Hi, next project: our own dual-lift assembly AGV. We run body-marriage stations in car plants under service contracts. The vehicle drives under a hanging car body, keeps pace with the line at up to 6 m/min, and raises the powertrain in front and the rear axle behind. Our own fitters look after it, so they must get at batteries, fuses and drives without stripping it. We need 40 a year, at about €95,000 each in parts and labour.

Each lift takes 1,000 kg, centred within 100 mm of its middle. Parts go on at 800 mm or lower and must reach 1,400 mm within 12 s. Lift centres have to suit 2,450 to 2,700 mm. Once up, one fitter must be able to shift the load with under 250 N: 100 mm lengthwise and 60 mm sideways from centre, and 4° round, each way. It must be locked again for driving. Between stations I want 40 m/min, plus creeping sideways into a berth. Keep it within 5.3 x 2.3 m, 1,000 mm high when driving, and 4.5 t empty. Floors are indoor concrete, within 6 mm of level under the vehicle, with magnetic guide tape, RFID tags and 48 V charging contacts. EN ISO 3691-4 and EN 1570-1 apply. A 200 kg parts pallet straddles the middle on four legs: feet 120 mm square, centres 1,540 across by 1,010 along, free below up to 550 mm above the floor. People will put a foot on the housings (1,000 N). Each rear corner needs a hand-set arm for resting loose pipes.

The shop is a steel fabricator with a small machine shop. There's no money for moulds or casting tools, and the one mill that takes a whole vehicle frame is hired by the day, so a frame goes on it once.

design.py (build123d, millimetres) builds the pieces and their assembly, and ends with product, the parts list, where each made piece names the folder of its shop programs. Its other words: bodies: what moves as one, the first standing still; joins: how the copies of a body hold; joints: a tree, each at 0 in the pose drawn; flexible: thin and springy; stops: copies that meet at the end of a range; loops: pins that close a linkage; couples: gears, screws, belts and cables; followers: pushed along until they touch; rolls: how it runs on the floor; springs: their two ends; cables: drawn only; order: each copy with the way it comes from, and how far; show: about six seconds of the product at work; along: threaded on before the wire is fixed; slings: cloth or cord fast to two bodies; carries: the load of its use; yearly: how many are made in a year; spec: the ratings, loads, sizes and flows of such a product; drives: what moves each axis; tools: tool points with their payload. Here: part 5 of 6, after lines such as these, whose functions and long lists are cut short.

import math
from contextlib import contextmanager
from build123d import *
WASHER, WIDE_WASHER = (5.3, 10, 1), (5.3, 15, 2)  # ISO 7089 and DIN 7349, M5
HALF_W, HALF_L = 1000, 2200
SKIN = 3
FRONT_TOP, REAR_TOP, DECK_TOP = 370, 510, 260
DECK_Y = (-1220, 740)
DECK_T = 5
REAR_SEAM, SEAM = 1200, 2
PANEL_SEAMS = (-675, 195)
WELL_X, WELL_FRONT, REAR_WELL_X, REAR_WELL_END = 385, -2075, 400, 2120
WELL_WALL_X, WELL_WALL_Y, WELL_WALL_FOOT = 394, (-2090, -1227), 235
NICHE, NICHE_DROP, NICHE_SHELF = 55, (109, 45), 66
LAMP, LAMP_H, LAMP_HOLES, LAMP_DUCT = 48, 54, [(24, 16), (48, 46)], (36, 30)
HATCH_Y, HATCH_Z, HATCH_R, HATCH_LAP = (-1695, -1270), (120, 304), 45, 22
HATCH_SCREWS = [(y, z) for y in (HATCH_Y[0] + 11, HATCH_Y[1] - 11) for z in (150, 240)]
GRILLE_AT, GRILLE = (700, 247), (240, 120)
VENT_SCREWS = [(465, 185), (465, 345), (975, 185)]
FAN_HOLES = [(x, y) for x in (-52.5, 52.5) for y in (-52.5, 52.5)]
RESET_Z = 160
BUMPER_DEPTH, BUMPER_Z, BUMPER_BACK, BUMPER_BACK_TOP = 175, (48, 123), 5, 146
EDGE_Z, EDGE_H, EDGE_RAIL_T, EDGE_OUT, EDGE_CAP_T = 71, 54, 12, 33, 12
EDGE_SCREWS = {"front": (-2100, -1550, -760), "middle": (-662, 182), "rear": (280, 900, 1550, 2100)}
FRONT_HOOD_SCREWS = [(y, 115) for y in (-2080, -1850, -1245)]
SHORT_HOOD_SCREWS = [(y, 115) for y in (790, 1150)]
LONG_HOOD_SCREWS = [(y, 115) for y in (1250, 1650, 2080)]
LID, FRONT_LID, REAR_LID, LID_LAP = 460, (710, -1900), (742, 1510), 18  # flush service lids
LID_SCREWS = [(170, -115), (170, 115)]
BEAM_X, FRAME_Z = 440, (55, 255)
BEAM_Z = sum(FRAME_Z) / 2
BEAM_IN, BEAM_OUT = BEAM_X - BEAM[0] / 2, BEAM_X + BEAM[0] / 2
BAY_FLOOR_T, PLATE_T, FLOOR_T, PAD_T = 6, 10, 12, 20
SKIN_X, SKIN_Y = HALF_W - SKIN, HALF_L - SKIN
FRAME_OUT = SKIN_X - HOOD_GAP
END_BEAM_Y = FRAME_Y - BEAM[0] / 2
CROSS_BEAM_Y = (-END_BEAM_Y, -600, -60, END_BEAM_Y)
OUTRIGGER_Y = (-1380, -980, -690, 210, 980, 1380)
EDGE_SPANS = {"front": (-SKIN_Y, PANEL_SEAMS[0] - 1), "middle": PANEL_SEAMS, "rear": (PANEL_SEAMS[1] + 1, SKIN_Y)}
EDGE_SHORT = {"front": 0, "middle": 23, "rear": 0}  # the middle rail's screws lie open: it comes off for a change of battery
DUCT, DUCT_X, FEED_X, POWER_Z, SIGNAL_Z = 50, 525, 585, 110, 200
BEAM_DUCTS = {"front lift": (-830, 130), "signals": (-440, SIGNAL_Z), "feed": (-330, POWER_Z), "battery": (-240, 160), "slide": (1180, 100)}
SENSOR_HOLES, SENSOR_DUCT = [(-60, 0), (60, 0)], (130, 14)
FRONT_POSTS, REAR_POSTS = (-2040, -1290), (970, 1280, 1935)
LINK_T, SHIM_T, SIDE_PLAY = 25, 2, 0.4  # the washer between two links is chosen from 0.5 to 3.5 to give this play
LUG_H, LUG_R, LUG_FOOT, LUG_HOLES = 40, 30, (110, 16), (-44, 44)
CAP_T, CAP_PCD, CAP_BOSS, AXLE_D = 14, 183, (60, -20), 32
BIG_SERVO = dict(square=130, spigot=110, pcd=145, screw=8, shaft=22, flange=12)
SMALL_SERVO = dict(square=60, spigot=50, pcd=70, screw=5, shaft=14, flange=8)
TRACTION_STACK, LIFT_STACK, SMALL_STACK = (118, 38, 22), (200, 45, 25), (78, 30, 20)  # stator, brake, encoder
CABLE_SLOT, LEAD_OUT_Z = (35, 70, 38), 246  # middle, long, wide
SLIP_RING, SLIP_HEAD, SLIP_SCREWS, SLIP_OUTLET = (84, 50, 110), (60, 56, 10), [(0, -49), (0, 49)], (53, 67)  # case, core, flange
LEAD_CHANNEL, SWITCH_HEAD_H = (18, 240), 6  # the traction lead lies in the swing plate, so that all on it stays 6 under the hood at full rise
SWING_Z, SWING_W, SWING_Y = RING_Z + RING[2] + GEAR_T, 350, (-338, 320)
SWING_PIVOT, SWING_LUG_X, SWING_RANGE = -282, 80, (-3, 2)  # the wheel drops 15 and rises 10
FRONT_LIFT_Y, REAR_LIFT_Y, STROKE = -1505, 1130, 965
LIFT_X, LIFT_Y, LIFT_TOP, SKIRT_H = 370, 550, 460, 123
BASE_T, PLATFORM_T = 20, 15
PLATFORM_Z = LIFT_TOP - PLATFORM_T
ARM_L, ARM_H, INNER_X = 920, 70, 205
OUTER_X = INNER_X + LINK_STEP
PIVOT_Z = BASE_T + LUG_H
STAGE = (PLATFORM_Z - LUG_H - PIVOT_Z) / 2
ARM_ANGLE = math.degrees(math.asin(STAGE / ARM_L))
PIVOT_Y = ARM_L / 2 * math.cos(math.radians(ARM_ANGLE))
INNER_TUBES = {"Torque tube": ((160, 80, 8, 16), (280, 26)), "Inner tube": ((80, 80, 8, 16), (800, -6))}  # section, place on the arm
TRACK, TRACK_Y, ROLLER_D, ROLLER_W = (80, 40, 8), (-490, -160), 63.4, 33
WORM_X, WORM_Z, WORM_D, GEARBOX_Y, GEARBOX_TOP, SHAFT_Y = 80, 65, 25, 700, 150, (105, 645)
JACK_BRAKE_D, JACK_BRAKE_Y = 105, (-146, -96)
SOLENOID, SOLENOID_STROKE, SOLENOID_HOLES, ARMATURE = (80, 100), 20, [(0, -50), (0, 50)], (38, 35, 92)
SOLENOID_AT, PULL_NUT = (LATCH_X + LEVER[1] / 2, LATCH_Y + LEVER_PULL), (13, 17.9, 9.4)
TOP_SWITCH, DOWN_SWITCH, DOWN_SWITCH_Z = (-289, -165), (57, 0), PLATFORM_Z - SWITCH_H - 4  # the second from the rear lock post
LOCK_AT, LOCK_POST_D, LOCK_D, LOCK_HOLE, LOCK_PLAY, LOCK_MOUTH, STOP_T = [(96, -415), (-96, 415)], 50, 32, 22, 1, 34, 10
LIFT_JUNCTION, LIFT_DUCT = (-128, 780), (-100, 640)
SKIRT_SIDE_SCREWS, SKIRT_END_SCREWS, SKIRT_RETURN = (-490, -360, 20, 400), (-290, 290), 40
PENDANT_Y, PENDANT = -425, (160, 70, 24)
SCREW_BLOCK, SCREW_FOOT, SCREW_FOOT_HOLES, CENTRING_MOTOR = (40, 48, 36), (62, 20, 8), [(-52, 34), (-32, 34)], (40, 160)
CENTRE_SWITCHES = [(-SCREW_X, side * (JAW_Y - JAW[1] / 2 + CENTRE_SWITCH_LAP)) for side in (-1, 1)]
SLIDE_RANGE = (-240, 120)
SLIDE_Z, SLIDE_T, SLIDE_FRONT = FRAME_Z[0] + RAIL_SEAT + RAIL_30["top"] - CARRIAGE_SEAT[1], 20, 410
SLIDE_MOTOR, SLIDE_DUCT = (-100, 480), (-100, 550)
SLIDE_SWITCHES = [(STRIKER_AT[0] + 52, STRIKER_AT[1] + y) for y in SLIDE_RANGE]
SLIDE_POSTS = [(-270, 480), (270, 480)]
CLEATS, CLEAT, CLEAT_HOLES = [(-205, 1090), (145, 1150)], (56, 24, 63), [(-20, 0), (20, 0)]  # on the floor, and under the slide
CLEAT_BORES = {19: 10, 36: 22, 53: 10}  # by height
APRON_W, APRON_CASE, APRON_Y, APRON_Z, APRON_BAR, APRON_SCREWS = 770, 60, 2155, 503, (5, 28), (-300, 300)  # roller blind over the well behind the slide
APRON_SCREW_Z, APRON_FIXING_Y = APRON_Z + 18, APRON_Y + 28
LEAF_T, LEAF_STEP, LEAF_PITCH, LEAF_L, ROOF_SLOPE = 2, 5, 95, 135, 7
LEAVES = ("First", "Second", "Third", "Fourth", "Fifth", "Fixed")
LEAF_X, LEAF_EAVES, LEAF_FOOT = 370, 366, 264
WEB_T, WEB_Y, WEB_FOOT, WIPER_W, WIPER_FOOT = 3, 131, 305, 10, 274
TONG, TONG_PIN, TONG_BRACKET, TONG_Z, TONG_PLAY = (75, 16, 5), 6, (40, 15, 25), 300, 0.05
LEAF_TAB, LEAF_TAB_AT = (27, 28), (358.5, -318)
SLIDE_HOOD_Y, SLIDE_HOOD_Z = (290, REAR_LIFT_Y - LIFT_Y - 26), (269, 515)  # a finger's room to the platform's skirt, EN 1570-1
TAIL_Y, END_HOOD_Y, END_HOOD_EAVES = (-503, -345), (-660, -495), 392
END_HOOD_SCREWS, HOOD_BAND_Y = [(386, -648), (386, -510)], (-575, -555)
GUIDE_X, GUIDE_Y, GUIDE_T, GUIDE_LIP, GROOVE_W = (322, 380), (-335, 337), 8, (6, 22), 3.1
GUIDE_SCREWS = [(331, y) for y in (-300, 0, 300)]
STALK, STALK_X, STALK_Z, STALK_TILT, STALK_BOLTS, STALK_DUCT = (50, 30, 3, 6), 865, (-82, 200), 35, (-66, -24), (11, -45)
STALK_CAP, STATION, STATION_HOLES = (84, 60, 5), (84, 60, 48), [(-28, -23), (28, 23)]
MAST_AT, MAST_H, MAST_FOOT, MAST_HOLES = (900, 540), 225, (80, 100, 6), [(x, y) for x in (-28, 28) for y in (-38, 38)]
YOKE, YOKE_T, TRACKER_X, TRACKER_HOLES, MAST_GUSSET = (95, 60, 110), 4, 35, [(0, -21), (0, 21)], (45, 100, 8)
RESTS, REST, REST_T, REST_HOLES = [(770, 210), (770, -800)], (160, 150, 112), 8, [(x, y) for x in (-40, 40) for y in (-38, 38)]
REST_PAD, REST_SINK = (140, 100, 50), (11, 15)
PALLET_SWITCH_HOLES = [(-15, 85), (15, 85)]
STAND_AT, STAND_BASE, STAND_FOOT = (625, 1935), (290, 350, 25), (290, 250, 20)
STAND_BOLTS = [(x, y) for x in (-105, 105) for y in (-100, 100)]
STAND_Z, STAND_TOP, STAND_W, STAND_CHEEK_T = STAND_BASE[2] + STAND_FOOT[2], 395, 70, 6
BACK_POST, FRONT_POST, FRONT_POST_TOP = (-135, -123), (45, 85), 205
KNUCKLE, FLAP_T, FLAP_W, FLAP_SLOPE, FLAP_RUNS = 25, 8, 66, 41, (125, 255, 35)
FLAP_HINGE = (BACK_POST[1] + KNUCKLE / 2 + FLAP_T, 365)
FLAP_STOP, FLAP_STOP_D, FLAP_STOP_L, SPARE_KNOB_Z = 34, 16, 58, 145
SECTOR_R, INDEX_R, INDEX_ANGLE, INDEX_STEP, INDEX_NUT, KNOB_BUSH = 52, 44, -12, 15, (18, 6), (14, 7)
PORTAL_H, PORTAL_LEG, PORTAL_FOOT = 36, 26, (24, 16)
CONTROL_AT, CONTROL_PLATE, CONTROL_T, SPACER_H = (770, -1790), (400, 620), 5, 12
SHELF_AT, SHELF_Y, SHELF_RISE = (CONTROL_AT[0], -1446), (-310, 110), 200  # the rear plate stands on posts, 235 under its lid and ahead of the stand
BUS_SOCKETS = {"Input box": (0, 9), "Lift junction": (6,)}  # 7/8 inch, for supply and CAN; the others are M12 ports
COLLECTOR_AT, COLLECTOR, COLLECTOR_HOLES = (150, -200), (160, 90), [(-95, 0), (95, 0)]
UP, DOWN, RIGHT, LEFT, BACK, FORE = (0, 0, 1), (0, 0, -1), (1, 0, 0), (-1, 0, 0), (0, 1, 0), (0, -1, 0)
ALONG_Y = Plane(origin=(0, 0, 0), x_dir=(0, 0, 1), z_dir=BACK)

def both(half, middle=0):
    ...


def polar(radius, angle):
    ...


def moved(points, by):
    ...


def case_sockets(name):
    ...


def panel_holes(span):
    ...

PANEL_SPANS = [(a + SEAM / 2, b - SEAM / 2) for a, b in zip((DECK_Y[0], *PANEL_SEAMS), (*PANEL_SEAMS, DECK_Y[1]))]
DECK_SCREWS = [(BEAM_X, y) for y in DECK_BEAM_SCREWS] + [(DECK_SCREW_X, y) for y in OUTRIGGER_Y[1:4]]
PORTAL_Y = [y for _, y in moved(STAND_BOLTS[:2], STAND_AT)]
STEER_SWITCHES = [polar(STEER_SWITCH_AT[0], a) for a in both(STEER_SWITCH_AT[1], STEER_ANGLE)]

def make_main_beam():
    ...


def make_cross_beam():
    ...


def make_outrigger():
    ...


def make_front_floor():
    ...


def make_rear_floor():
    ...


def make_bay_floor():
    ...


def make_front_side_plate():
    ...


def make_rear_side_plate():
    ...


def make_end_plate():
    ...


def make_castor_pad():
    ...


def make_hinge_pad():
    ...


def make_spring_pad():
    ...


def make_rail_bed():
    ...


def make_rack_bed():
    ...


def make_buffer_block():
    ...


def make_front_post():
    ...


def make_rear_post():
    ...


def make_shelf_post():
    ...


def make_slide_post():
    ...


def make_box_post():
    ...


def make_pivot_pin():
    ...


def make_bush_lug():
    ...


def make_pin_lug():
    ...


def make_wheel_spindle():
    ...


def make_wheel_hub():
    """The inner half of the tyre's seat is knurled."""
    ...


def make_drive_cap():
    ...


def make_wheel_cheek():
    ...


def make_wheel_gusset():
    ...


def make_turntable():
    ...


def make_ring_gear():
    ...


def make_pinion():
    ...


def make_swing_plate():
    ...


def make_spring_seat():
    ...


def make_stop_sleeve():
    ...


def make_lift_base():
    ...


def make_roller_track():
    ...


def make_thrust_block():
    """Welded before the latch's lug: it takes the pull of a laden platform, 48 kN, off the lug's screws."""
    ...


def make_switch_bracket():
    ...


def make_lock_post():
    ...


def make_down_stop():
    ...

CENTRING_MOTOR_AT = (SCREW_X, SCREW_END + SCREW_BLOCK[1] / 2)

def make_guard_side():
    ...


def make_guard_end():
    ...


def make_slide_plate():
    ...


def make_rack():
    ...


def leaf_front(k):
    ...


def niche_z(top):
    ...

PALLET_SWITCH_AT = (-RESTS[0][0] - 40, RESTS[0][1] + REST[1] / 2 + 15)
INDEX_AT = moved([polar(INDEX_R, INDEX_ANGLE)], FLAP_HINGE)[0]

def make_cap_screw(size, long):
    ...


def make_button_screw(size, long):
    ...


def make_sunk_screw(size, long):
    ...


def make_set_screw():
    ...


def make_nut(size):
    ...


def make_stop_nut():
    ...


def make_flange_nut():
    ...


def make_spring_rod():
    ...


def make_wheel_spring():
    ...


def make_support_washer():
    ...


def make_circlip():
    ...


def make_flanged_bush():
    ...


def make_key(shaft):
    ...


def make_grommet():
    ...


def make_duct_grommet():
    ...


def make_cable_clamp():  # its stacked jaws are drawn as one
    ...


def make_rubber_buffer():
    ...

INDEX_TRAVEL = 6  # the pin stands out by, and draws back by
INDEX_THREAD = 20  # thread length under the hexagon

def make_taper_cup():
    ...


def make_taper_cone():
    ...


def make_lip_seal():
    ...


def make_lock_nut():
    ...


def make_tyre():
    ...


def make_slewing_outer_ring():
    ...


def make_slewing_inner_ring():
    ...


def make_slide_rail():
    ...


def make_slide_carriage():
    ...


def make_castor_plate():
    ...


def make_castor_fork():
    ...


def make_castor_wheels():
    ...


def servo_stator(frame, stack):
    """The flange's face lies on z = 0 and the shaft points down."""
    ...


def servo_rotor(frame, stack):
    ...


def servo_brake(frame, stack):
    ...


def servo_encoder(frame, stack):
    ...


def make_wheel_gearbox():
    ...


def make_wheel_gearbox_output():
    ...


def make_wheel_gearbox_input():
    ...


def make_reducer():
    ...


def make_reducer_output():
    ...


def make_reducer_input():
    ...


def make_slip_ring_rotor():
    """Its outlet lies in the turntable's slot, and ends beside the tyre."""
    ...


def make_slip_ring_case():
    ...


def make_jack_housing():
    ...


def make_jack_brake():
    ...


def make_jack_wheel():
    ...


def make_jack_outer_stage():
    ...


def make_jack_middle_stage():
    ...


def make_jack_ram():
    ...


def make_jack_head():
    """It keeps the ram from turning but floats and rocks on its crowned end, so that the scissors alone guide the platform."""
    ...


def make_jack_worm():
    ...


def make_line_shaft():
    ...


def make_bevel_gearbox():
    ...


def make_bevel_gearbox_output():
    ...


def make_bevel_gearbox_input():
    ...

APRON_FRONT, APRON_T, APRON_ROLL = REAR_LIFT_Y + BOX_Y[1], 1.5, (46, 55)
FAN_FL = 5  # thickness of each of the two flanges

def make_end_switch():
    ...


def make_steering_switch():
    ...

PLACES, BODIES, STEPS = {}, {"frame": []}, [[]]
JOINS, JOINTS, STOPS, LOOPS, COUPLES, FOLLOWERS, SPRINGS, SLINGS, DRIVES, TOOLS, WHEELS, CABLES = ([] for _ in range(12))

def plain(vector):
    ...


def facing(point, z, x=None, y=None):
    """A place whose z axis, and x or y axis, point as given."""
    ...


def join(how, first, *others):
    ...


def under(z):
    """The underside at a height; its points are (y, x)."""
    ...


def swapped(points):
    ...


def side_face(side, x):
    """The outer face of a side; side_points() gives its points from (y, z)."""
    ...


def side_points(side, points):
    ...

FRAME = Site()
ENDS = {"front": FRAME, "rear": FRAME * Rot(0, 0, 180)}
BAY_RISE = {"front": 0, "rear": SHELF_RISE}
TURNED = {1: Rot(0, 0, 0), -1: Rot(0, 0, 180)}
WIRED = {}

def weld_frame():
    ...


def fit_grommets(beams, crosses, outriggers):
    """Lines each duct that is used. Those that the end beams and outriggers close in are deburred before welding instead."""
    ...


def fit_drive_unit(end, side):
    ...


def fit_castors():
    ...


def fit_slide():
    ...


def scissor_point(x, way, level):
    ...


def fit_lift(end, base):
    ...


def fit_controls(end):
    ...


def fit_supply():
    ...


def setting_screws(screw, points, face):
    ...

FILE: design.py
def fit_decks():
    """Their holes in the frame are drilled and tapped after it is welded, in the clamping that cuts the slide's beds."""
    for side, name in ((-1, "Left"), (1, "Right")):
        plate = FRAME.put(f"{name} deck", Pos(0, 0, FRAME_Z[1]), (side, 0, 0), 800)
        join("press", plate, *FRAME.row("Grommet", [MAST_AT if side > 0 else PALLET_SWITCH_AT], DECK_TOP, 20))
        FRAME.row("Sunk screw M6x12", [(side * x, y) for x, y in DECK_SCREWS], DECK_TOP)
        FRAME.put(f"{name} leaf guide", Pos(side * LEAF_X, 0, DECK_TOP))
        setting_screws("Cap screw M5x16", [(side * x, y) for x, y in GUIDE_SCREWS], DECK_TOP + GUIDE_T)
        rests = [(side * x, y) for x, y in RESTS]
        for k, at in enumerate(rests):
            with FRAME.group(f"{name.lower()} pallet rest {k + 1}"):
                rest = FRAME.put("Pallet rest", Pos(*at, DECK_TOP))
                join("weld", rest, FRAME.put("Rest end", Pos(*at, DECK_TOP) * TURNED[side] * Pos(REST[0] / 2, 0), (side, 0, 0), 100))
        FRAME.row("Rest pad", rests, DECK_TOP + REST_T, 600)
        screws, seat = [p for at in rests for p in moved(REST_HOLES, at)], DECK_TOP + REST_T + REST_PAD[2] - REST_SINK[1]
        FRAME.row("Pad washer", screws, seat, 100)
        FRAME.row("Cap screw M5x50", screws, seat + WASHER[2])
    switch = FRAME * Pos(*PALLET_SWITCH_AT, DECK_TOP)
    switch.put("Pallet switch")
    switch.row("Cap screw M5x40", swapped(PALLET_SWITCH_HOLES), ALONG_Y.offset(15))
    mast = FRAME * Pos(*MAST_AT, DECK_TOP)
    head = mast * Pos(TRACKER_X, 0, MAST_FOOT[2] + MAST_H + YOKE[2])
    with mast.group("mast"):
        foot, tube = mast.put("Mast foot"), mast.put("Mast", Pos(0, 0, MAST_FOOT[2]))
        shelf = mast.put("Sensor shelf", Pos(0, 0, MAST_FOOT[2] + MAST_H))
        join("weld", tube, foot, shelf)
        join("weld", mast.put("Mast gusset", Pos(STALK[0] / 2, 0, MAST_FOOT[2] + MAST_H), RIGHT, 100), tube, shelf)
        join("weld", shelf, mast.put("Sensor yoke", Pos(0, 0, MAST_FOOT[2] + MAST_H)))
        join("press", shelf, *mast.row("Grommet", [(0, 0)], MAST_FOOT[2] + MAST_H + YOKE_T, 20))
        head.put("Tracking sensor", Pos(0, 0, -YOKE_T), DOWN, 15)
        head.row("Button screw M4x12", TRACKER_HOLES, 0)
    mast.row("Button screw M5x12", MAST_HOLES, MAST_FOOT[2])


def tong_point(k):
    """The middle of the underside of leaf k's bracket."""
    return (0, leaf_front(k) + WEB_Y - WEB_T - TONG_BRACKET[1] / 2, TONG_Z)


def fit_tongs(sites):
    """Two bars cross under each leaf, so that their side forces cancel."""
    (half, _, thick), spread = TONG, math.degrees(math.acos(LEAF_PITCH / 2 / TONG[0]))
    with FRAME.group("tongs", DOWN, 200):
        before = {}
        for k, site in enumerate(sites):
            bars = {}
            for layer, name in enumerate(("upper", "lower")):
                hinge = site.joint(f"{name} tong {k + 1}", "hinge", tong_point(k))
                bars[layer] = bar = hinge * Pos(tong_point(k)) * Pos(0, 0, -(layer + 1) * (thick + TONG_PLAY)) * Rot(0, 0, spread * (-1) ** layer - 90)
                bar.put({0: "First tong", 5: "Last tong"}.get(k, "Middle tong"), Pos(), RIGHT, 200)
            for layer, last in before.items():
                last.row("Tong pin", *(([(half, 0)], thick) if layer else ([(0, half)], under(0))), 20)
                LOOPS.append({"between": [last.body, bars[1 - layer].body], "at": bars[1 - layer].point((-half, 0, thick / 2)), "axis": UP})
            before = bars
    for k, site in enumerate(sites):
        (site * Pos(tong_point(k))).row("Tong centre pin", [(0, 0)], under(0), 20)


def fit_telescopic_cover(slide):
    sites = [slide, *[FRAME.joint(f"{LEAVES[k].lower()} leaf", "slide", (0, leaf_front(k), LEAF_FOOT), BACK) for k in range(1, 5)], FRAME]
    tabs = [(x, LEAF_TAB_AT[1]) for x in both(LEAF_TAB_AT[0])]
    with FRAME.group("telescopic cover"):
        for k, (name, site) in reversed(list(enumerate(zip(LEAVES, sites)))):
            with site.group(f"{name.lower()} leaf"):
                sheet = site.put(f"{name} leaf", Pos(0, leaf_front(k)))
                web = site.put(f"{name} web", Plane.XZ.offset(-leaf_front(k) - WEB_Y).location, DOWN, 200)
                join("weld", web, sheet, site.put("Tong bracket", Pos(tong_point(k)), DOWN, 200))
                if k == 0:
                    join("weld", slide.put("Slide hood", Pos(0, SLIDE_HOOD_Y[0])), sheet, slide.put("Slide hood wall", Plane.XZ.offset(-SLIDE_HOOD_Y[0]).location, FORE))
                if k == 5:
                    join("weld", sheet, *site.row("Leaf tab", tabs, DECK_TOP + GUIDE_T, 200))
                else:
                    join("glue", sheet, site.put(f"{name} wiper", Pos(0, leaf_front(k)), FORE, 30))
        fit_tongs(sites)
    slide.row("Button screw M6x12", SLIDE_POSTS, SLIDE_HOOD_Z[1])
    setting_screws("Cap screw M5x20", tabs, DECK_TOP + GUIDE_T + WEB_T)
    with FRAME.group("fuse cover"):
        tail, rib = FRAME.put("Cover tail", Pos(0, TAIL_Y[1])), FRAME.put("End hood rib", Plane.XZ.offset(-END_HOOD_Y[1]).location)
        hood = FRAME.put("End hood", Pos(0, END_HOOD_Y[1]))
        join("weld", rib, tail, hood)
        join("weld", hood, FRAME.put("Hood band", Pos(0, HOOD_BAND_Y[1])))
    setting_screws("Cap screw M5x10", [(side * x, y) for x, y in END_HOOD_SCREWS for side in (-1, 1)], DECK_TOP + LEAF_T)
    case, apron, bar = FRAME.step([FRAME.copy("Apron roller"), FRAME.copy("Apron"), slide.copy("Apron bar")])
    join("glue", apron, case, bar)  # bonded by the blind's maker
    slide.row("Button screw M5x12", [(APRON_SCREW_Z, x) for x in APRON_SCREWS], ALONG_Y.offset(APRON_FRONT + APRON_BAR[0]))
    SLINGS.append([apron, FRAME.body, slide.body])


def dress_end(end, top, panel, hoods):
    """Lamps, fan and stalks of a housing's end."""
    site, vent = ENDS[end], SKIN * (end == "front")
    corners = [site * Pos(side * SKIN_X, -SKIN_Y, niche_z(top)[0]) * Rot(0, 0, 45 + 45 * side) for side in (-1, 1)]
    niches = [corner.put("Lamp niche", Pos(), DOWN, 400) for corner in corners]
    join("weld", panel, *niches)
    pads = [site.put("Stalk pad", facing((side * STALK_X, PLATE_T / 2 - SKIN_Y, top), (0, -side, 0), y=UP), BACK, 30) for side in (-1, 1)]
    for pad, hood in zip(pads, hoods):
        join("weld", pad, panel, hood)
    for corner, niche in zip(corners, niches):
        join("press", niche, *corner.row("Grommet", [LAMP_DUCT[::-1]], ALONG_Y.offset(NICHE_SHELF), 20))
        corner.put("Corner lamp", Pos(), (*polar(1, 225), 0), 120)
        corner.row("Button screw M4x8", LAMP_HOLES, Plane.YZ.offset(NICHE_SHELF))
    if vent:
        join("press", panel, *site.row("Clinch nut", swapped(VENT_SCREWS), ALONG_Y.offset(-SKIN_Y), 10))
        site.put("Vent panel", Plane.XZ.offset(HALF_L).location, FORE)
        site.row("Button screw M5x8", VENT_SCREWS, Plane.XZ.offset(HALF_L + SKIN))
    fan = site * facing((GRILLE_AT[0], -SKIN_Y - vent, GRILLE_AT[1]), BACK, y=RIGHT)
    fan.step([fan.copy("Fan frame"), fan.joint(f"{end} fan", "hinge").copy("Fan rotor"), fan.copy("Fan leads")], UP, 50)
    for x, y in FAN_HOLES:
        fan.put("Nut M4", Pos(x, y, FAN_FL), (0, math.copysign(1, y), 0), 30)
    fan.row("Button screw M4x12", FAN_HOLES, under(-SKIN))
    WIRED[end, "fan"] = fan
    for side, name in ((-1, "Left"), (1, "Right")):
        stalk = site * Pos(side * STALK_X, -HALF_L - STALK[1] / 2 - vent * (side > 0), top)
        head = stalk * Pos(0, 0, STALK_Z[1]) * Rot(0, side * STALK_TILT, 0)
        with stalk.group(f"{end} {name.lower()} stalk", FORE):
            tube = stalk.put(f"{name} stalk")
            join("weld", tube, head.put("Stalk cap"))
            box = head * Pos(0, 0, STALK_CAP[2])
            button = box.joint(f"stop button {len(PLACES['Stalk cap'])}", "slide", (0, 0, STATION[2]), DOWN, range=(0, 5))
            JOINTS[-1]["holds_by"] = box.step([box.copy("Stop station"), button.copy("Stop button", Pos(0, 0, STATION[2]))])
            head.row("Button screw M4x12", swapped(STATION_HOLES), under(0))
        stalk.row("Cap screw M8x20" if vent and side > 0 else "Cap screw M8x16", [(0, z) for z in STALK_BOLTS], Plane.XZ.offset(STALK[2] - STALK[1] / 2), 60)
        join("press", *site.row("Stalk grommet", [(top + STALK_DUCT[1], side * (STALK_X + STALK_DUCT[0]))], ALONG_Y.offset(PLATE_T - SKIN_Y), 25), pads[side > 0], tube)
        WIRED[end, side, "stalk"] = stalk, head, corners[side > 0]


def fit_folding_arm(side, name):
    """An index pin at the rear locks the arm every 15 degrees. The front knob draws the knuckle against its cheek; the rear one only carries a bush."""
    def plate_at(y):
        return Plane.XZ.offset(-y - STAND_CHEEK_T / 2).location

    stand = FRAME * Pos(side * STAND_AT[0], STAND_AT[1], REAR_TOP) * TURNED[-side]
    front, half = Vector(0, side, 0), STAND_W / 2
    hinge, spare = Vector(FLAP_HINGE[0], 0, FLAP_HINGE[1]), Vector(BACK_POST[1] + KNUCKLE / 2, -STAND_CHEEK_T, SPARE_KNOB_Z)
    index = stand * facing((INDEX_AT[0], -side * (half + INDEX_THREAD), INDEX_AT[1]), -front)
    pull = index.joint(f"{name} index pin", "slide", range=(0, INDEX_TRAVEL))
    rest = JOINTS[-1]
    arm = stand.joint(f"{name} folding arm", "hinge", hinge, FORE, range=(0, 90), after={pull.body: INDEX_TRAVEL})
    setting = JOINTS[-1]
    stand.put("Stand base")
    with stand.group(f"{name} stand"):
        foot = stand.put("Stand foot", Pos(0, 0, STAND_BASE[2]))
        back, leg = stand.put("Stand back", Pos(sum(BACK_POST) / 2, 0, STAND_Z)), stand.put("Stand leg", Pos(sum(FRONT_POST) / 2, 0, STAND_Z))
        join("weld", back, stand.put("Arm knuckle", facing(spare, BACK, RIGHT), FORE))
        near = stand.put("Stand cheek", plate_at(side * (half + STAND_CHEEK_T / 2)), front)
        stop = stand.put("Arm stop", facing(hinge + (FLAP_STOP, side * (half - FLAP_STOP_L / 2), (KNUCKLE - FLAP_STOP_D) / 2), BACK), -front)
        join("weld", near, stop)
        far = stand.put("Index cheek", plate_at(-side * (half + STAND_CHEEK_T / 2)), -front)
        for plate in (foot, near, far):
            join("weld", plate, back, leg)
        with arm.group(arm.body):
            knuckle, flap = arm.put("Arm knuckle", facing(hinge + front * 0.1, BACK, RIGHT)), arm.put("Folding arm", Pos(hinge))
            sector = arm.put("Index sector", Pos(hinge) * plate_at(-side * (half - 1 - STAND_CHEEK_T / 2)), DOWN)
            join("weld", knuckle, flap, sector)
            join("weld", flap, sector)
        arm.put("Star knob", facing(hinge + front * (half + STAND_CHEEK_T), front), front, 30)
        arm.put("Knob bush", facing(hinge - front * (half - 0.2), -front), -front, 30)
        arm.put("Star knob", facing(hinge - front * (half - 0.2 + KNOB_BUSH[1]), -front), -front, 30)
        stand.put("Star knob", facing(spare + (0, 0.1 - half, 0), FORE), FORE, 30)  # a spare, parked in its boss
        with index.group(pull.body, UP, 30):
            rest["holds_by"] = index.step([index.copy("Index plunger"), pull.copy("Index pin")])
            index.put("Index nut", Pos(0, 0, STAND_CHEEK_T - INDEX_THREAD), DOWN, 30)
    stand.row("Cap screw M10x60", STAND_BOLTS, STAND_Z)
    setting["holds_by"] = [sector, rest["holds_by"][1]]
    STOPS.extend({"joint": arm.body, "at": at, "between": [flap, other]} for at, other in ((0, stop), (90, back)))


def fit_hood_screws(side, points, x):
    """Each screw draws the hood onto a shim, which is pushed up into the gap."""
    shims = FRAME * side_face(side, FRAME_OUT).location
    FRAME.step([shims.copy("Hood shim", Pos(*at)) for at in side_points(side, points)], DOWN, 220)
    FRAME.row("Button screw M6x16", side_points(side, points), side_face(side, x))


def fit_housings():
    lids = [FRAME * Pos(*FRONT_LID, FRONT_TOP - SKIN), *[FRAME * Pos(side * REAR_LID[0], REAR_LID[1], REAR_TOP - SKIN) * Rot(0, 0, -90) for side in (1, -1)]]
    for side in (-1, 1):
        FRAME.step([FRAME.copy("Stand portal", Pos(0, y) * TURNED[side] * Plane.XZ.location) for y in PORTAL_Y])
        FRAME.row("Cap screw M10x25", [(side * BEAM_X, y) for y in PORTAL_Y], FRAME_Z[1] + PORTAL_FOOT[1])
    with FRAME.group("front housing", path=[(0, 0, 62), (0, -10, 0), (0, 0, 600)]):
        hood, panel = FRAME.put("Front hood"), FRAME.put("Front panel", Plane.XZ.offset(SKIN_Y).location, FORE)
        join("weld", hood, panel, *[FRAME.put("Well wall", Plane.YZ.offset(x).location, DOWN) for x in (-WELL_WALL_X - SKIN, WELL_WALL_X)])
        join("weld", panel, FRAME.put("Cover strip", Plane.XZ.offset(HALF_L).location, FORE))
        join("weld", hood, lids[0].put("Lid frame", Pos(0, 0, -DECK_T), DOWN))
        dress_end("front", FRONT_TOP, panel, (hood, hood))
    FRAME.put("Hatch", Pos(0, HATCH_Y[0]) * Plane.YZ.offset(-HALF_W - SKIN).location, LEFT)
    fit_hood_screws(-1, HATCH_SCREWS, HALF_W + SKIN)
    with FRAME.group("rear housing", travel=900):
        panel = ENDS["rear"].put("Rear panel", Plane.XZ.offset(SKIN_Y).location)
        hoods = [FRAME.put("Right long hood"), FRAME.put("Left long hood")]
        join("weld", panel, *hoods, FRAME.put("Rear bridge", Pos(0, REAR_WELL_END, REAR_TOP)))
        for hood, lid in zip(hoods, lids[1:]):
            join("weld", hood, lid.put("Lid frame", Pos(0, 0, -DECK_T), DOWN))
        dress_end("rear", REAR_TOP, panel, hoods)
    FRAME.row("Button screw M5x8", [(x, APRON_FIXING_Y) for x in APRON_SCREWS], REAR_TOP)
    for lid in lids:
        lid.put("Service lid")
        lid.row("Lid screw", LID_SCREWS, SKIN, 20)
    for side, name in ((-1, "left"), (1, "right")):
        fit_folding_arm(side, name)
        with FRAME.group(f"{name} short housing"):
            hood = FRAME.put("Short hood", Pos(0, (DECK_Y[1] + REAR_SEAM) * (side < 0)) * TURNED[side])
            join("weld", hood, FRAME.put("Hood wall", Pos(side * (HALF_W + REAR_WELL_X) / 2, 0) * Plane.XZ.offset(-DECK_Y[1]).location, FORE))
        for ys, top in ((FRONT_POSTS, FRONT_TOP), (REAR_POSTS, REAR_TOP)):
            FRAME.row("Button screw M6x12", [(side * BEAM_X, y) for y in ys], top)
        for piece, span in zip(("Side panel", "Battery panel", "Side panel"), PANEL_SPANS):
            FRAME.row(piece, side_points(side, [(sum(span) / 2, 0)]), side_face(side, FRAME_OUT), 100)
        FRAME.row("Button screw M6x12", side_points(side, [p for span in PANEL_SPANS for p in panel_holes(span)]), side_face(side, FRAME_OUT + SKIN))
        fit_hood_screws(side, FRONT_HOOD_SCREWS + SHORT_HOOD_SCREWS + LONG_HOOD_SCREWS, HALF_W)
        for which, way in (("middle", FORE), ("front", FORE), ("rear", BACK)):
            span = EDGE_SPANS[which]
            place = facing((side * FRAME_OUT, span[0], EDGE_Z), (side, 0, 0), BACK)
            rail = FRAME.put(f"{which.title()} edge rail", place, (side, 0, 0))
            FRAME.row("Sunk screw M6x12", side_points(side, [(y, EDGE_Z) for y in EDGE_SCREWS[which]]), side_face(side, FRAME_OUT + 5))
            rubber = FRAME.put(f"{which.title()} safety edge", place, way, span[1] - span[0] + 10)
            join("press", rubber, rail)  # its foot is drawn into the rail
            if which != "middle":
                join("press", FRAME.put("Edge cap", facing((side * FRAME_OUT, way[1] * SKIN_Y, EDGE_Z), (side, 0, 0), -Vector(way)), way, 30), rubber)


def fit_buttons():
    for end, site in ENDS.items():
        site.row("Reset button", [(0, RESET_Z)], Plane.XZ.offset(HALF_L), 30)
        lift = WIRED[end, "lift"][1]
        for side in (-1, 1):
            lift.row("Lift pendant", side_points(side, [(PENDANT_Y, LIFT_TOP)]), side_face(side, LIFT_X), 3)
            lift.row("Cap screw M6x35", side_points(side, [(y, LIFT_TOP - PLATFORM_T / 2) for y in SKIRT_SIDE_SCREWS[:2]]), side_face(side, LIFT_X + PENDANT[2]))


fit_grommets(*weld_frame())
fit_castors()
fit_drive_unit("front", -1)
fit_drive_unit("rear", 1)
SLIDE = fit_slide()
fit_lift("front", FRAME * Pos(0, FRONT_LIFT_Y, FRAME_Z[0]))
fit_lift("rear", SLIDE * Pos(0, REAR_LIFT_Y, SLIDE_Z + SLIDE_T))
fit_controls("front")
fit_controls("rear")
fit_supply()
fit_decks()
fit_telescopic_cover(SLIDE)
fit_housings()
fit_buttons()


# ======== Cables. Leads that share a duct lie one above the other, each at its own height.
# Their plugs, and the ties that hold them to frame, arms and plates every 200, are not drawn

FEED, BATTERY_LEAD, CHARGE_LEAD = (24, "red rubber"), (22, "red rubber"), (18, "red rubber")  # 2 x 35, 25 and 16 mm2
DRIVE_LEADS = [(14, "red rubber"), (18, "red rubber"), (8, "red rubber"), (8, "red rubber")]  # 2 x 6, 16 and 2.5 mm2
TRACTION_LEAD, LIFT_LEAD, SMALL_LEAD = (16, "orange rubber"), (22, "orange rubber"), (9, "orange rubber")  # phases, brake and encoder in one
TRUNK, LEAD, THIN_LEAD = (10, "grey rubber"), (5, "black rubber"), (3, "black rubber")
LEAD_STEP, AISLE_X = 5.5, CONTROL_AT[0]
BAY_MOUTH_Y = OUTRIGGER_Y[0] - 70
INNER_SOCKET_Y = -END_BEAM_Y + 60
BEHIND_SHELF = SHELF_AT[1] + SHELF_Y[0] - 34


def cable(kind, *runs):
    """A cable along corners, each rounded to three diameters. A corner that has a direction is a clamp: the cable hangs free between two."""
    stops = [stop for run in runs for stop in run]
    ways = [(b[1] - a[1]).normalized() for a, b in zip(stops, stops[1:])]
    through = []
    for (body, point, *clamp), before, after in zip(stops, [ways[0], *ways], [*ways, ways[-1]]):
        reach = 0 if clamp else 3.05 * kind[0] * math.tan(math.radians(before.get_angle(after) / 2))
        spots = [(point - before * reach, before), (point + after * reach, after)] if reach > 0.5 else [(point, clamp[0] if clamp else after)]
        through += [[body, plain(at), plain(way)] for at, way in spots]
    CABLES.append({"d": kind[0], "finish": kind[1], "through": through})


def clamp(site, point, way):
    return [(*site.via(point)[0], site.way(way))]


def out_of(socket, height):
    """From an upright socket to a height above the floor."""
    return socket.via((0, 0, 0), (0, 0, height - socket.at.position.Z))


def into(socket, height):
    return out_of(socket, height)[::-1]


def into_motor(rotor, straight):
    return WIRED[rotor].via((0, 0, straight), (0, 0, 0))


def level(site, height, *points):
    return site.via(*[(x, y, height) for x, y in points])


def jumper(kind, first, second, height):
    cable(kind, out_of(first, height), into(second, height))


def wire_supply():
    monitor, fuse, isolator, contactor = [WIRED[name] for name in ("Battery monitor", "Main fuse", "Isolator", "Main contactor")]
    y, z = BEAM_DUCTS["battery"]
    for side, turn, socket in ((-1, -BEAM_IN, monitor[0]), (1, 60, monitor[4])):
        cable(BATTERY_LEAD, level(FRAME, z, (side * BEAM_OUT, y), (turn, y)), into(socket, 190))
    jumper(CHARGE_LEAD, FRAME * Pos(*COLLECTOR_AT, FRAME_Z[0] + 48), WIRED["Charge fuse"][2], 230)
    jumper(CHARGE_LEAD, WIRED["Charge fuse"][0], isolator[3], 200)
    jumper(LEAD, WIRED["Charge fuse"][1], monitor[3], 212)
    cable(DRIVE_LEADS[2], out_of(isolator[2], 160), level(FRAME, 160, (60, -535)), into(WIRED["Control fuse"][0], 160))
    for first, second in ((monitor[1], fuse[0]), (fuse[1], isolator[0]), (isolator[1], contactor[1])):
        jumper(FEED, first, second, 210)
    y, z = BEAM_DUCTS["feed"]
    for end, side, socket in (("front", 1, contactor[3]), ("rear", -1, contactor[0])):
        site, rise = ENDS[end], (FEED_X, -1700)
        crest, high = (rise, 260) if end == "front" else ((DUCT_X - 20, rise[1]), 465)
        cable(FEED, out_of(socket, 245), level(FRAME, z, (side * 370, y), (side * DUCT_X, y)), level(site, z, (DUCT_X, -745), (FEED_X, -820), rise),
              level(site, high, crest), into(WIRED[end, "units"][2][0], high))


def wire_controls():
    _, inputs, _, safety, converter, controller = WIRED["front", "units"]
    board, rear_board = WIRED["front", "board"], WIRED["rear", "board"]
    y = BEAM_DUCTS["signals"][0]

    def home(z, socket):
        turn = min(socket.at.position.Y + 55, BAY_MOUTH_Y - 50)
        return level(FRAME, z, (DUCT_X, BAY_MOUTH_Y), (AISLE_X, BAY_MOUTH_Y), (AISLE_X, turn)) + into(socket, z)

    def to_shelf(z, socket):
        riser, high = (DUCT_X, BAY_MOUTH_Y - 60 + 3 * (z - SIGNAL_Z)), z + 165
        return level(ENDS["rear"], z, riser) + level(ENDS["rear"], high, riser) + into(socket, high)

    def across(z):
        return level(FRAME, z, (330, y), (DUCT_X, y))

    tag, head = CROSS_BEAM_Y[2], DECK_TOP + MAST_FOOT[2] + MAST_H
    cable(LEAD, level(FRAME, 42, (0, tag + 35), (0, tag + 70)), level(FRAME, BEAM_Z, (0, tag + 70), (0, tag - 65)), level(FRAME, 179, (325, tag - 65)), across(179), home(179, controller[2]))
    cable(LEAD, (FRAME * Pos(*MAST_AT, head)).via((15, 0, YOKE[2] - YOKE_T - 45), (15, 0, 50), (0, 0, 20)), level(FRAME, 184.5, MAST_AT, (DUCT_X, MAST_AT[1])), home(184.5, controller[3]))
    cable(LEAD, out_of(WIRED["Battery monitor"][2], 235), level(FRAME, 235, (-120, -250)), across(190), home(190, controller[4]))
    cable(LEAD, out_of(WIRED["Main contactor"][2], 195.5), level(FRAME, 195.5, (40, -400)), across(195.5), home(195.5, board[7]))
    cable(DRIVE_LEADS[2], out_of(WIRED["Control fuse"][1], 202.5), across(202.5), home(202.5, converter[3]))
    for kind, z, plug, socket in ((LEAD, 209.5, rear_board[5], safety[0]), (TRUNK, 217.5, rear_board[6], converter[4])):
        cable(kind, to_shelf(z, plug)[::-1], level(FRAME, z, (-DUCT_X, y), (-350, y)), level(FRAME, z + 60, (-180, y), (180, y)), across(z), home(z, socket))
    for first, second, z in ((converter[0], safety[3], 235), (converter[2], controller[1], 172), (controller[0], safety[2], 245), (safety[1], board[5], 190)):
        jumper(LEAD, first, second, z)
    jumper(TRUNK, converter[1], board[6], 205)
    spare = WIRED["rear", "units"][1]
    cable(LEAD, level(FRAME, DECK_TOP + 65, PALLET_SWITCH_AT), level(FRAME, 203, PALLET_SWITCH_AT, (-DUCT_X, PALLET_SWITCH_AT[1])), to_shelf(203, spare[8]))
    for (x, at), way, z, socket in zip(SLIDE_SWITCHES, (1, -1), (197, 191), (spare[7], spare[6])):
        lane, rise = BEAM_DUCTS["slide"][0] - 4 * way, 4 * way - BEAM_OUT - 24
        cable(LEAD, level(FRAME, FRAME_Z[0] + 4, (x, at + 18 * way), (x, lane), (-330, lane)), level(FRAME, 80, (-385, lane), (rise, lane), (rise, lane - 50)),
              level(FRAME, z, (rise, lane - 50), (-DUCT_X, lane + 100)), to_shelf(z, socket))
    for side in (-1, 1):
        for seam, way in zip(PANEL_SEAMS, (1, -1)):
            x = side * (FRAME_OUT + (EDGE_RAIL_T + EDGE_OUT) / 2)
            cable(THIN_LEAD, level(FRAME, EDGE_Z + 18.5, (x, seam - way), (x, seam + way * EDGE_SHORT["middle"])))


def wire_bay(end):
    """Supply and CAN run in one chain: brake board, inner box, outer box, and from there to the lift."""
    (outer, inner, bus), rise = WIRED[end, "units"][:3], BAY_RISE[end]
    onward, feed = BUS_SOCKETS["Input box"]
    for k, drive in enumerate(WIRED[end, "drives"]):
        jumper(DRIVE_LEADS[k], bus[k + 1], drive[0], rise + 270)
        jumper(LEAD, WIRED[end, "board"][k], drive[1], rise + 235)
    jumper(TRUNK, WIRED[end, "board"][4], inner[feed], rise + 150)
    jumper(TRUNK, inner[onward], outer[feed], rise + 148)


def wire_end(end, top):
    """Sensors, buttons and lamps; those of the far side come through the end beam."""
    site, y, swing = ENDS[end], -END_BEAM_Y, WIRED[end, "drive"][0]
    outer, inner = WIRED[end, "units"][:2]
    stops, lamps = {}, {}
    for side in (-1, 1):
        stalk, head, corner = WIRED[end, side, "stalk"]
        x, z = side * STALK_DUCT[0], STALK_DUCT[1]
        stops[side] = head.via((0, 0, STALK_CAP[2]), (0, 0, -6)) + stalk.via((x, -3, z), (x, 80, z))
        lamps[side] = level(corner, LAMP_DUCT[1], (LAMP_DUCT[0], 56), (LAMP_DUCT[0], 84))

    def plug(socket, z, x):
        """Behind, a lead first climbs to the shelf."""
        high = z + BAY_RISE[end]
        return level(site, high, (x, BEHIND_SHELF)) * (end == "rear") + into(socket, high)

    def dive(x, start):
        return lambda z: start + level(site, start[-1][1].Z, (x, INNER_SOCKET_Y)) + level(site, z, (x, INNER_SOCKET_Y), (x, y))

    over, duct = SWING_Z + PAD_T + SWITCH_HEAD_H / 2, (SENSOR_DUCT[0], y + SENSOR_DUCT[1])
    switches = [swing.via((sx + 10, sy, over), (x, sy, over), (x, SWING_PIVOT, over)) for (sx, sy), x in zip(STEER_SWITCHES, (259, 267))]
    far = [lambda z: level(site, EDGE_Z, (-FRAME_OUT - 5, y), (-900, y)) + level(site, z, (-700, y)),
           lambda z: level(site, RESET_Z, (0, 16 - HALF_L), (0, y - 16)) + level(site, z, (100, y - 16), (300, y - 16), (350, y)),
           lambda z: level(site, 36, (100, duct[1]), duct) + level(site, z, duct, (300, duct[1]), (350, y)),
           lambda z: level(site, 280, (40, duct[1]), duct) + level(site, z, duct, (300, duct[1]), (350, y)),
           dive(-DUCT_X - 12, lamps[-1] + level(site, lamps[-1][-1][1].Z, (-DUCT_X - 12, y))),
           dive(-DUCT_X + 12, switches[1]), dive(-DUCT_X + 4, switches[0]),
           dive(-DUCT_X - 4, stops[-1] + level(site, top + STALK_DUCT[1], (-DUCT_X - 4, y)))]
    for k, (run, socket) in enumerate(zip(far, outer[1:])):
        z, x = SIGNAL_Z + LEAD_STEP * (k - 3.5), abs(socket.at.position.X) - 50
        cable(LEAD, run(z), level(site, z, (x, y)), plug(socket, z, x))
    cable(THIN_LEAD, WIRED[end, "fan"].via((0, -72, 1.6), (0, -90, 1.6), (0, -90, 60)), plug(inner[1], GRILLE_AT[1], AISLE_X))
    cable(LEAD, stops[1], into(inner[2], top + STALK_DUCT[1]))
    cable(LEAD, lamps[1], into(inner[3], lamps[1][-1][1].Z))
    cable(LEAD, level(site, EDGE_Z, (FRAME_OUT + 5, y), (AISLE_X, y), (AISLE_X, y + 33)), level(site, 150, (AISLE_X, y + 33), (AISLE_X, y + 130)), plug(inner[4], 150, AISLE_X + 40))
    cable(LEAD, level(site, sum(BUMPER_Z) / 2, (DUCT_X, BUMPER_BACK - SKIN_Y), (DUCT_X, INNER_SOCKET_Y)), level(site, 135, (DUCT_X, INNER_SOCKET_Y)), plug(inner[5], 135, DUCT_X + 12))


def wire_drive_unit(end):
    """Over the swing plate from its pivot to the slip ring, and from its outlet through the cheek to the motors."""
    site, y, (swing, steer), drives = ENDS[end], -END_BEAM_Y, WIRED[end, "drive"], WIRED[end, "drives"]

    def way_in(lead, low, aside, *points):
        rise, over = (20 - FEED_X - 1.4 * aside, y + 112 - 2 * aside), SWING_Z + PAD_T + lead[0] / 2 + 0.2
        return level(site, low, (-FEED_X - aside, y), rise) + level(site, over, rise) + level(swing, over, *points)

    x = abs(drives[0][2].at.position.X)
    high, low, drop = BAY_RISE[end] + 260, BAY_RISE[end] + 236, y if end == "front" else BEHIND_SHELF - 20
    cable(TRACTION_LEAD, out_of(drives[0][2], high), level(site, high, (x, drop)), level(site, POWER_Z + 6, (x, y)),
          way_in(TRACTION_LEAD, POWER_Z + 6, 0, (0, SWING_PIVOT), (0, 25 - LEAD_CHANNEL[1])),
          level(swing, SWING_Z + PAD_T / 2, (0, 90 - LEAD_CHANNEL[1]), (0, -SLIP_HEAD[1] / 2)))
    cable(SMALL_LEAD, out_of(drives[2][2], low), level(site, low, (x + 35, -abs(drives[2][2].at.position.Y) - 37), (x + 35, drop)), level(site, POWER_Z - 9, (x + 35, y)),
          way_in(SMALL_LEAD, POWER_Z - 9, 13, (-125, SWING_PIVOT - 13), (-125, 0), (-SLIP_HEAD[0] / 2, 0)))
    cable(TRACTION_LEAD, level(steer, LEAD_OUT_Z, (SLIP_OUTLET[1], 0)), into_motor(f"{end} traction rotor", 49))
    rise = into_motor(f"{end} steering rotor", 30)
    cable(SMALL_LEAD, level(steer, LEAD_OUT_Z, (SLIP_OUTLET[1], 13), (155, 13)), [(steer.body, Vector(rise[0][1].X, rise[0][1].Y, LEAD_OUT_Z))], rise)

def wire_lift_module(end):
    (base, lift), (lower, upper), junction = WIRED[end, "lift"], WIRED[end, "scissors"], WIRED[end, "Lift junction"]
    floor, run_z = base.at.position.Z, 88
    lanes = [LIFT_JUNCTION[0] + x for x, _ in case_sockets("Lift junction")]

    def home(k, y):
        return level(base, run_z, (lanes[k], y)) + into(junction[k], floor + run_z)

    brake = sum(JACK_BRAKE_Y) / 2
    cable(LEAD, level(base, WORM_Z, (WORM_X + JACK_BRAKE_D / 2, brake), (178, brake), (178, 380)), level(base, run_z, (178, 505)), home(4, 505))
    [(x, y)] = moved([DOWN_SWITCH], LOCK_AT[1])
    cable(LEAD, level(base, DOWN_SWITCH_Z + 25, (x, y + 18), (x, y + 45)), level(base, run_z + 7, (x, y + 45), (x, 512), (lanes[1], 512), (lanes[1], 600)), into(junction[0], floor + run_z + 7))
    x, y = TOP_SWITCH
    cable(LEAD, level(base, 50, (x - 18, y), (-338, y)), level(base, run_z, (-338, 522)), home(1, 522))
    x, y = SOLENOID_AT
    cable(LEAD, level(base, 45, (x + SOLENOID[0] / 2, y), (348, y)), level(base, run_z, (348, 525)), home(5, 525))
    under_z, arm = PLATFORM_Z - 9, lower * Pos(scissor_point(0, 1, 0)) * Rot(-ARM_ANGLE, 0, 0)

    def climb(k, aside):
        """Over the tubes of the lower inner arms, round the knee, and up the outside of the upper outer arm."""
        inside, outside, y = 17 - INNER_X + aside, -OUTER_X - LINK_T - 13 - aside, 500 - aside
        over = [(inside, -at - way * (long / 2 + 8), up + high / 2 + 4) for (long, high, _, _), (at, up) in INNER_TUBES.values() for way in (-1, 1)]
        knee = [(x, -PIVOT_Y - 46 - aside, PIVOT_Z + STAGE) for x in (inside, outside)]
        return home(k, y)[::-1] + level(base, run_z, (inside, y)) + arm.via(*over) + lower.via(knee[0]) + upper.via(knee[1], (outside, PIVOT_Y, PLATFORM_Z - LUG_H))

    cable(LEAD, climb(3, 7), lift.via((-315, PIVOT_Y, PLATFORM_Z - LUG_H)), level(lift, under_z, (-315, 300), (-315, PENDANT_Y + 3), (-LIFT_X, PENDANT_Y + 3)))
    (x, y), (across, long) = CENTRING_MOTOR_AT, CENTRING_MOTOR
    cable(LEAD, climb(2, 0), level(lift, PLATFORM_Z - LUG_H, (-OUTER_X - LINK_T - 13, 496), (-150, 496)), level(lift, LIFT_TOP - long + 20, (x, 496), (x, y + across / 2)))
    half = [(LIFT_X, PENDANT_Y - 3), (315, PENDANT_Y - 3), (315, TRACK_Y[0] - 12)]
    cable(LEAD, level(lift, under_z, *half, *[(-x, y) for x, y in half[::-1]]))
    for side, (x, y) in zip((1, -1), CENTRE_SWITCHES):
        cable(LEAD, level(lift, PLATFORM_Z, (x, y)), level(lift, under_z - 8, (x, y), (side * 300, y)), level(lift, under_z - 4.2, (side * 300, PENDANT_Y), (side * LIFT_X, PENDANT_Y)))


def lift_feeders(end):
    """From the bay into the lower duct: the lift's motor lead, and above it the lead of its junction box."""
    site, drive, box = ENDS[end], WIRED[end, "drives"][1][2], WIRED[end, "units"][0][BUS_SOCKETS["Input box"][0]]
    duct = (DUCT_X, -1300)
    if end == "front":
        drop = (DUCT_X, drive.at.position.Y)
        return (out_of(drive, 305) + level(site, 305, drop) + level(site, POWER_Z, drop, duct),
                out_of(box, 160) + level(site, 160, (DUCT_X + 35, -1980), (DUCT_X + 35, -1900)) + level(site, POWER_Z + 17, (DUCT_X, -1820), duct))
    first, second = (850, BEHIND_SHELF), (DUCT_X - 25, BEHIND_SHELF + 45)
    return (out_of(drive, 485) + level(site, 485, first) + level(site, POWER_Z, first, (DUCT_X, first[1]), duct),
            out_of(box, 360) + level(site, 360, second) + level(site, POWER_Z + 22, second) + level(site, POWER_Z + 17, (DUCT_X, -1560), duct))


def wire_front_lift():
    base, (y, z), (motor, box) = WIRED["front", "lift"][0], BEAM_DUCTS["front lift"], lift_feeders("front")
    cable(LIFT_LEAD, motor, level(FRAME, POWER_Z, (DUCT_X, y - 110)), level(FRAME, z - 10, (DUCT_X, y), (330, y)), level(base, 108, (130, 615), (-62, 615)), into_motor("front lift rotor", 70))
    cable(TRUNK, box, level(FRAME, POWER_Z + 17, (DUCT_X, y - 125)), level(FRAME, z + 10, (DUCT_X, y + 6), (310, y + 6)), level(base, 100, (310, LIFT_JUNCTION[1])),
          into(WIRED["front", "Lift junction"][-1], FRAME_Z[0] + 100))


def wire_rear_lift():
    """Three leads reach the slide by loops of radius 175, eight diameters of the thickest, that roll on the floor between two clamps.
    Their bights are drawn as going with the slide"""
    base, (y, z), (motor, box) = WIRED["rear", "lift"][0], BEAM_DUCTS["slide"], lift_feeders("rear")
    (fixed_x, fixed_y), (moving_x, moving_y) = CLEATS
    low, middle, high = [FRAME_Z[0] + at for at in CLEAT_BORES]
    radius, bend_y = (moving_x - fixed_x) / 2, fixed_y - (CLEAT[1] + SLIDE_RANGE[1]) / 2

    def loop(entry, aside, height):
        return (level(FRAME, entry, (-DUCT_X, y + aside), (-380, y + aside)) + level(FRAME, height, (fixed_x, y + aside))
                + clamp(FRAME, (fixed_x, bend_y, height), FORE) + clamp(SLIDE, (fixed_x + radius, bend_y - radius, height), RIGHT)
                + clamp(SLIDE, (moving_x, bend_y, height), BACK) + level(SLIDE, height, (moving_x, moving_y + 50)))

    cable(LIFT_LEAD, motor, loop(z + 1, 0, middle), level(base, -45, (moving_x, 490), (-62, 660)), into_motor("rear lift rotor", 70))
    cable(TRUNK, box, loop(z + 17.5, 0, high), level(base, -28, (moving_x, 470), (-38, 625)), level(base, 100, (-38, 625)),
          into(WIRED["rear", "Lift junction"][-1], base.at.position.Z + 100))
    site, drive = ENDS["rear"], WIRED["rear", "drives"][3][2]
    drop = (945, BEHIND_SHELF)
    cable(SMALL_LEAD, out_of(drive, 425), level(site, 425, (drop[0], -1490), drop), level(site, POWER_Z - 17, drop, (DUCT_X, drop[1]), (DUCT_X, -1300)), loop(z - 13, 13, low),
          level(SLIDE, SLIDE_Z - 6, (60, moving_y + 50), (SLIDE_DUCT[0], moving_y + 50), (SLIDE_DUCT[0], 780)), level(SLIDE, 90, SLIDE_DUCT), into_motor("slide rotor", 33))


wire_supply()
wire_controls()
for which, housing_top in (("front", FRONT_TOP), ("rear", REAR_TOP)):
    wire_bay(which)
    wire_end(which, housing_top)
    wire_drive_unit(which)
    wire_lift_module(which)
wire_front_lift()
wire_rear_lift()


def copies(name, piece):
    return [place * piece for place in PLACES[name]]


if __name__ == "__main__":
    assembly = Compound(children=[
        *copies("Main beam", make_main_beam()),  # Main beam
        *copies("Cross beam", make_cross_beam()),  # Cross beam
        *copies("Outrigger", make_outrigger()),  # Outrigger
        *copies("Front floor", make_front_floor()),  # Front floor
        *copies("Rear floor", make_rear_floor()),  # Rear floor
        *copies("Rail bed", make_rail_bed()),  # Rail bed
        *copies("Rack bed", make_rack_bed()),  # Rack bed
        *copies("Buffer block", make_buffer_block()),  # Buffer block
        *copies("Castor pad", make_castor_pad()),  # Castor pad
        *copies("Front post", make_front_post()),  # Front post
        *copies("Rear post", make_rear_post()),  # Rear post
        *copies("Shelf post", make_shelf_post()),  # Shelf post
        *copies("Hinge pad", make_hinge_pad()),  # Hinge pad
        *copies("Spring pad", make_spring_pad()),  # Spring pad
        *copies("Bay floor", make_bay_floor()),  # Bay floor
        *copies("End plate", make_end_plate()),  # End plate
        *copies("Front side plate", make_front_side_plate()),  # Front side plate
        *copies("Rear side plate", make_rear_side_plate()),  # Rear side plate
        *copies("Duct grommet", make_duct_grommet()),  # Duct grommet
        *copies("Grommet", make_grommet()),  # Grommet
        *copies("Castor plate", make_castor_plate()),  # Castor plate
        *copies("Castor fork", make_castor_fork()),  # Castor fork
        *copies("Castor wheels", make_castor_wheels()),  # Castor wheels
        *copies("Cap screw M12x25", make_cap_screw(12, 25)),  # Cap screw M12x25
        *copies("Bush lug", make_bush_lug()),  # Bush lug
        *copies("Flanged bush", make_flanged_bush()),  # Flanged bush
        *copies("Cap screw M10x30", make_cap_screw(10, 30)),  # Cap screw M10x30
        *copies("Wheel hub", make_wheel_hub()),  # Wheel hub
        *copies("Tyre", make_tyre()),  # Tyre
        *copies("Taper cup", make_taper_cup()),  # Taper cup
        *copies("Taper cone", make_taper_cone()),  # Taper cone
        *copies("Lip seal", make_lip_seal()),  # Lip seal
        *copies("Wheel spindle", make_wheel_spindle()),  # Wheel spindle
        *copies("Lock nut", make_lock_nut()),  # Lock nut
        *copies("Wheel cheek", make_wheel_cheek()),  # Wheel cheek
        *copies("Wheel gusset", make_wheel_gusset()),  # Wheel gusset
        *copies("Cap screw M10x35", make_cap_screw(10, 35)),  # Cap screw M10x35
        *copies("Wheel gearbox", make_wheel_gearbox()),  # Wheel gearbox
        *copies("Wheel gearbox output", make_wheel_gearbox_output()),  # Wheel gearbox output
        *copies("Wheel gearbox input", make_wheel_gearbox_input()),  # Wheel gearbox input
        *copies("Key 10", make_key(AXLE_D)),  # Key 10
        *copies("Traction stator", servo_stator(BIG_SERVO, TRACTION_STACK)),  # Traction stator
        *copies("Traction rotor", servo_rotor(BIG_SERVO, TRACTION_STACK)),  # Traction rotor
        *copies("Traction brake", servo_brake(BIG_SERVO, TRACTION_STACK)),  # Traction brake
        *copies("Traction encoder", servo_encoder(BIG_SERVO, TRACTION_STACK)),  # Traction encoder
        *copies("Cap screw M8x40", make_cap_screw(8, 40)),  # Cap screw M8x40
        *copies("Drive cap", make_drive_cap()),  # Drive cap
        *copies("Cap screw M8x25", make_cap_screw(8, 25)),  # Cap screw M8x25
        *copies("Turntable", make_turntable()),  # Turntable
        *copies("Slip ring rotor", make_slip_ring_rotor()),  # Slip ring rotor
        *copies("Slip ring case", make_slip_ring_case()),  # Slip ring case
        *copies("Slewing outer ring", make_slewing_outer_ring()),  # Slewing outer ring
        *copies("Slewing inner ring", make_slewing_inner_ring()),  # Slewing inner ring
        *copies("Cap screw M8x30", make_cap_screw(8, 30)),  # Cap screw M8x30
        *copies("Ring gear", make_ring_gear()),  # Ring gear
        *copies("Reducer", make_reducer()),  # Reducer
        *copies("Reducer output", make_reducer_output()),  # Reducer output
        *copies("Reducer input", make_reducer_input()),  # Reducer input
        *copies("Small stator", servo_stator(SMALL_SERVO, SMALL_STACK)),  # Small stator
        *copies("Small rotor", servo_rotor(SMALL_SERVO, SMALL_STACK)),  # Small rotor
        *copies("Small brake", servo_brake(SMALL_SERVO, SMALL_STACK)),  # Small brake
        *copies("Small encoder", servo_encoder(SMALL_SERVO, SMALL_STACK)),  # Small encoder
        *copies("Cap screw M5x16", make_cap_screw(5, 16)),  # Cap screw M5x16
        *copies("Cap screw M6x20", make_cap_screw(6, 20)),  # Cap screw M6x20
        *copies("Pinion", make_pinion()),  # Pinion
        *copies("Set screw", make_set_screw()),  # Set screw
        *copies("Swing plate", make_swing_plate()),  # Swing plate
        *copies("Pin lug", make_pin_lug()),  # Pin lug
        *copies("Steering switch", make_steering_switch()),  # Steering switch
        *copies("Spring rod", make_spring_rod()),  # Spring rod
        *copies("Nut M16", make_nut(16)),  # Nut M16
        *copies("Stop nut", make_stop_nut()),  # Stop nut
        *copies("Flange nut", make_flange_nut()),  # Flange nut
        *copies("Cap screw M8x60", make_cap_screw(8, 60)),  # Cap screw M8x60
        *copies("Pivot pin", make_pivot_pin()),  # Pivot pin
        *copies("Button screw M6x16", make_button_screw(6, 16)),  # Button screw M6x16
        *copies("Support washer", make_support_washer()),  # Support washer
        *copies("Circlip", make_circlip()),  # Circlip
        *copies("Stop sleeve", make_stop_sleeve()),  # Stop sleeve
        *copies("Wheel spring", make_wheel_spring()),  # Wheel spring
        *copies("Spring seat", make_spring_seat()),  # Spring seat
        *copies("Slide rail", make_slide_rail()),  # Slide rail
        *copies("Slide carriage", make_slide_carriage()),  # Slide carriage
        *copies("Rack", make_rack()),  # Rack
        *copies("Cap screw M8x35", make_cap_screw(8, 35)),  # Cap screw M8x35
        *copies("Rubber buffer", make_rubber_buffer()),  # Rubber buffer
        *copies("End switch", make_end_switch()),  # End switch
        *copies("Cap screw M4x40", make_cap_screw(4, 40)),  # Cap screw M4x40
        *copies("Cable clamp", make_cable_clamp()),  # Cable clamp
        *copies("Cap screw M6x30", make_cap_screw(6, 30)),  # Cap screw M6x30
        *copies("Slide plate", make_slide_plate()),  # Slide plate
        *copies("Slide post", make_slide_post()),  # Slide post
        *copies("Sunk screw M10x35", make_sunk_screw(10, 35)),  # Sunk screw M10x35
        *copies("Lift base", make_lift_base()),  # Lift base
        *copies("Roller track", make_roller_track()),  # Roller track
        *copies("Lock post", make_lock_post()),  # Lock post
        *copies("Box post", make_box_post()),  # Box post
        *copies("Thrust block", make_thrust_block()),  # Thrust block
        *copies("Switch bracket", make_switch_bracket()),  # Switch bracket
        *copies("Guard side", make_guard_side()),  # Guard side
        *copies("Guard end", make_guard_end()),  # Guard end
        *copies("Cap screw M12x35", make_cap_screw(12, 35)),  # Cap screw M12x35
        *copies("Down stop", make_down_stop()),  # Down stop
        *copies("Jack housing", make_jack_housing()),  # Jack housing
        *copies("Jack ram", make_jack_ram()),  # Jack ram
        *copies("Jack head", make_jack_head()),  # Jack head
        *copies("Jack middle stage", make_jack_middle_stage()),  # Jack middle stage
        *copies("Jack outer stage", make_jack_outer_stage()),  # Jack outer stage
        *copies("Jack wheel", make_jack_wheel()),  # Jack wheel
        *copies("Jack worm", make_jack_worm()),  # Jack worm
        *copies("Jack brake", make_jack_brake()),  # Jack brake
        *copies("Key 8", make_key(WORM_D)),  # Key 8
        *copies("Line shaft", make_line_shaft()),  # Line shaft
        *copies("Cap screw M12x30", make_cap_screw(12, 30)),  # Cap screw M12x30
        *copies("Bevel gearbox", make_bevel_gearbox()),  # Bevel gearbox
        *copies("Bevel gearbox output", make_bevel_gearbox_output()),  # Bevel gearbox output
        *copies("Bevel gearbox input", make_bevel_gearbox_input()),  # Bevel gearbox input
        *copies("Cap screw M10x25", make_cap_screw(10, 25)),  # Cap screw M10x25
        *copies("Lift stator", servo_stator(BIG_SERVO, LIFT_STACK)),  # Lift stator
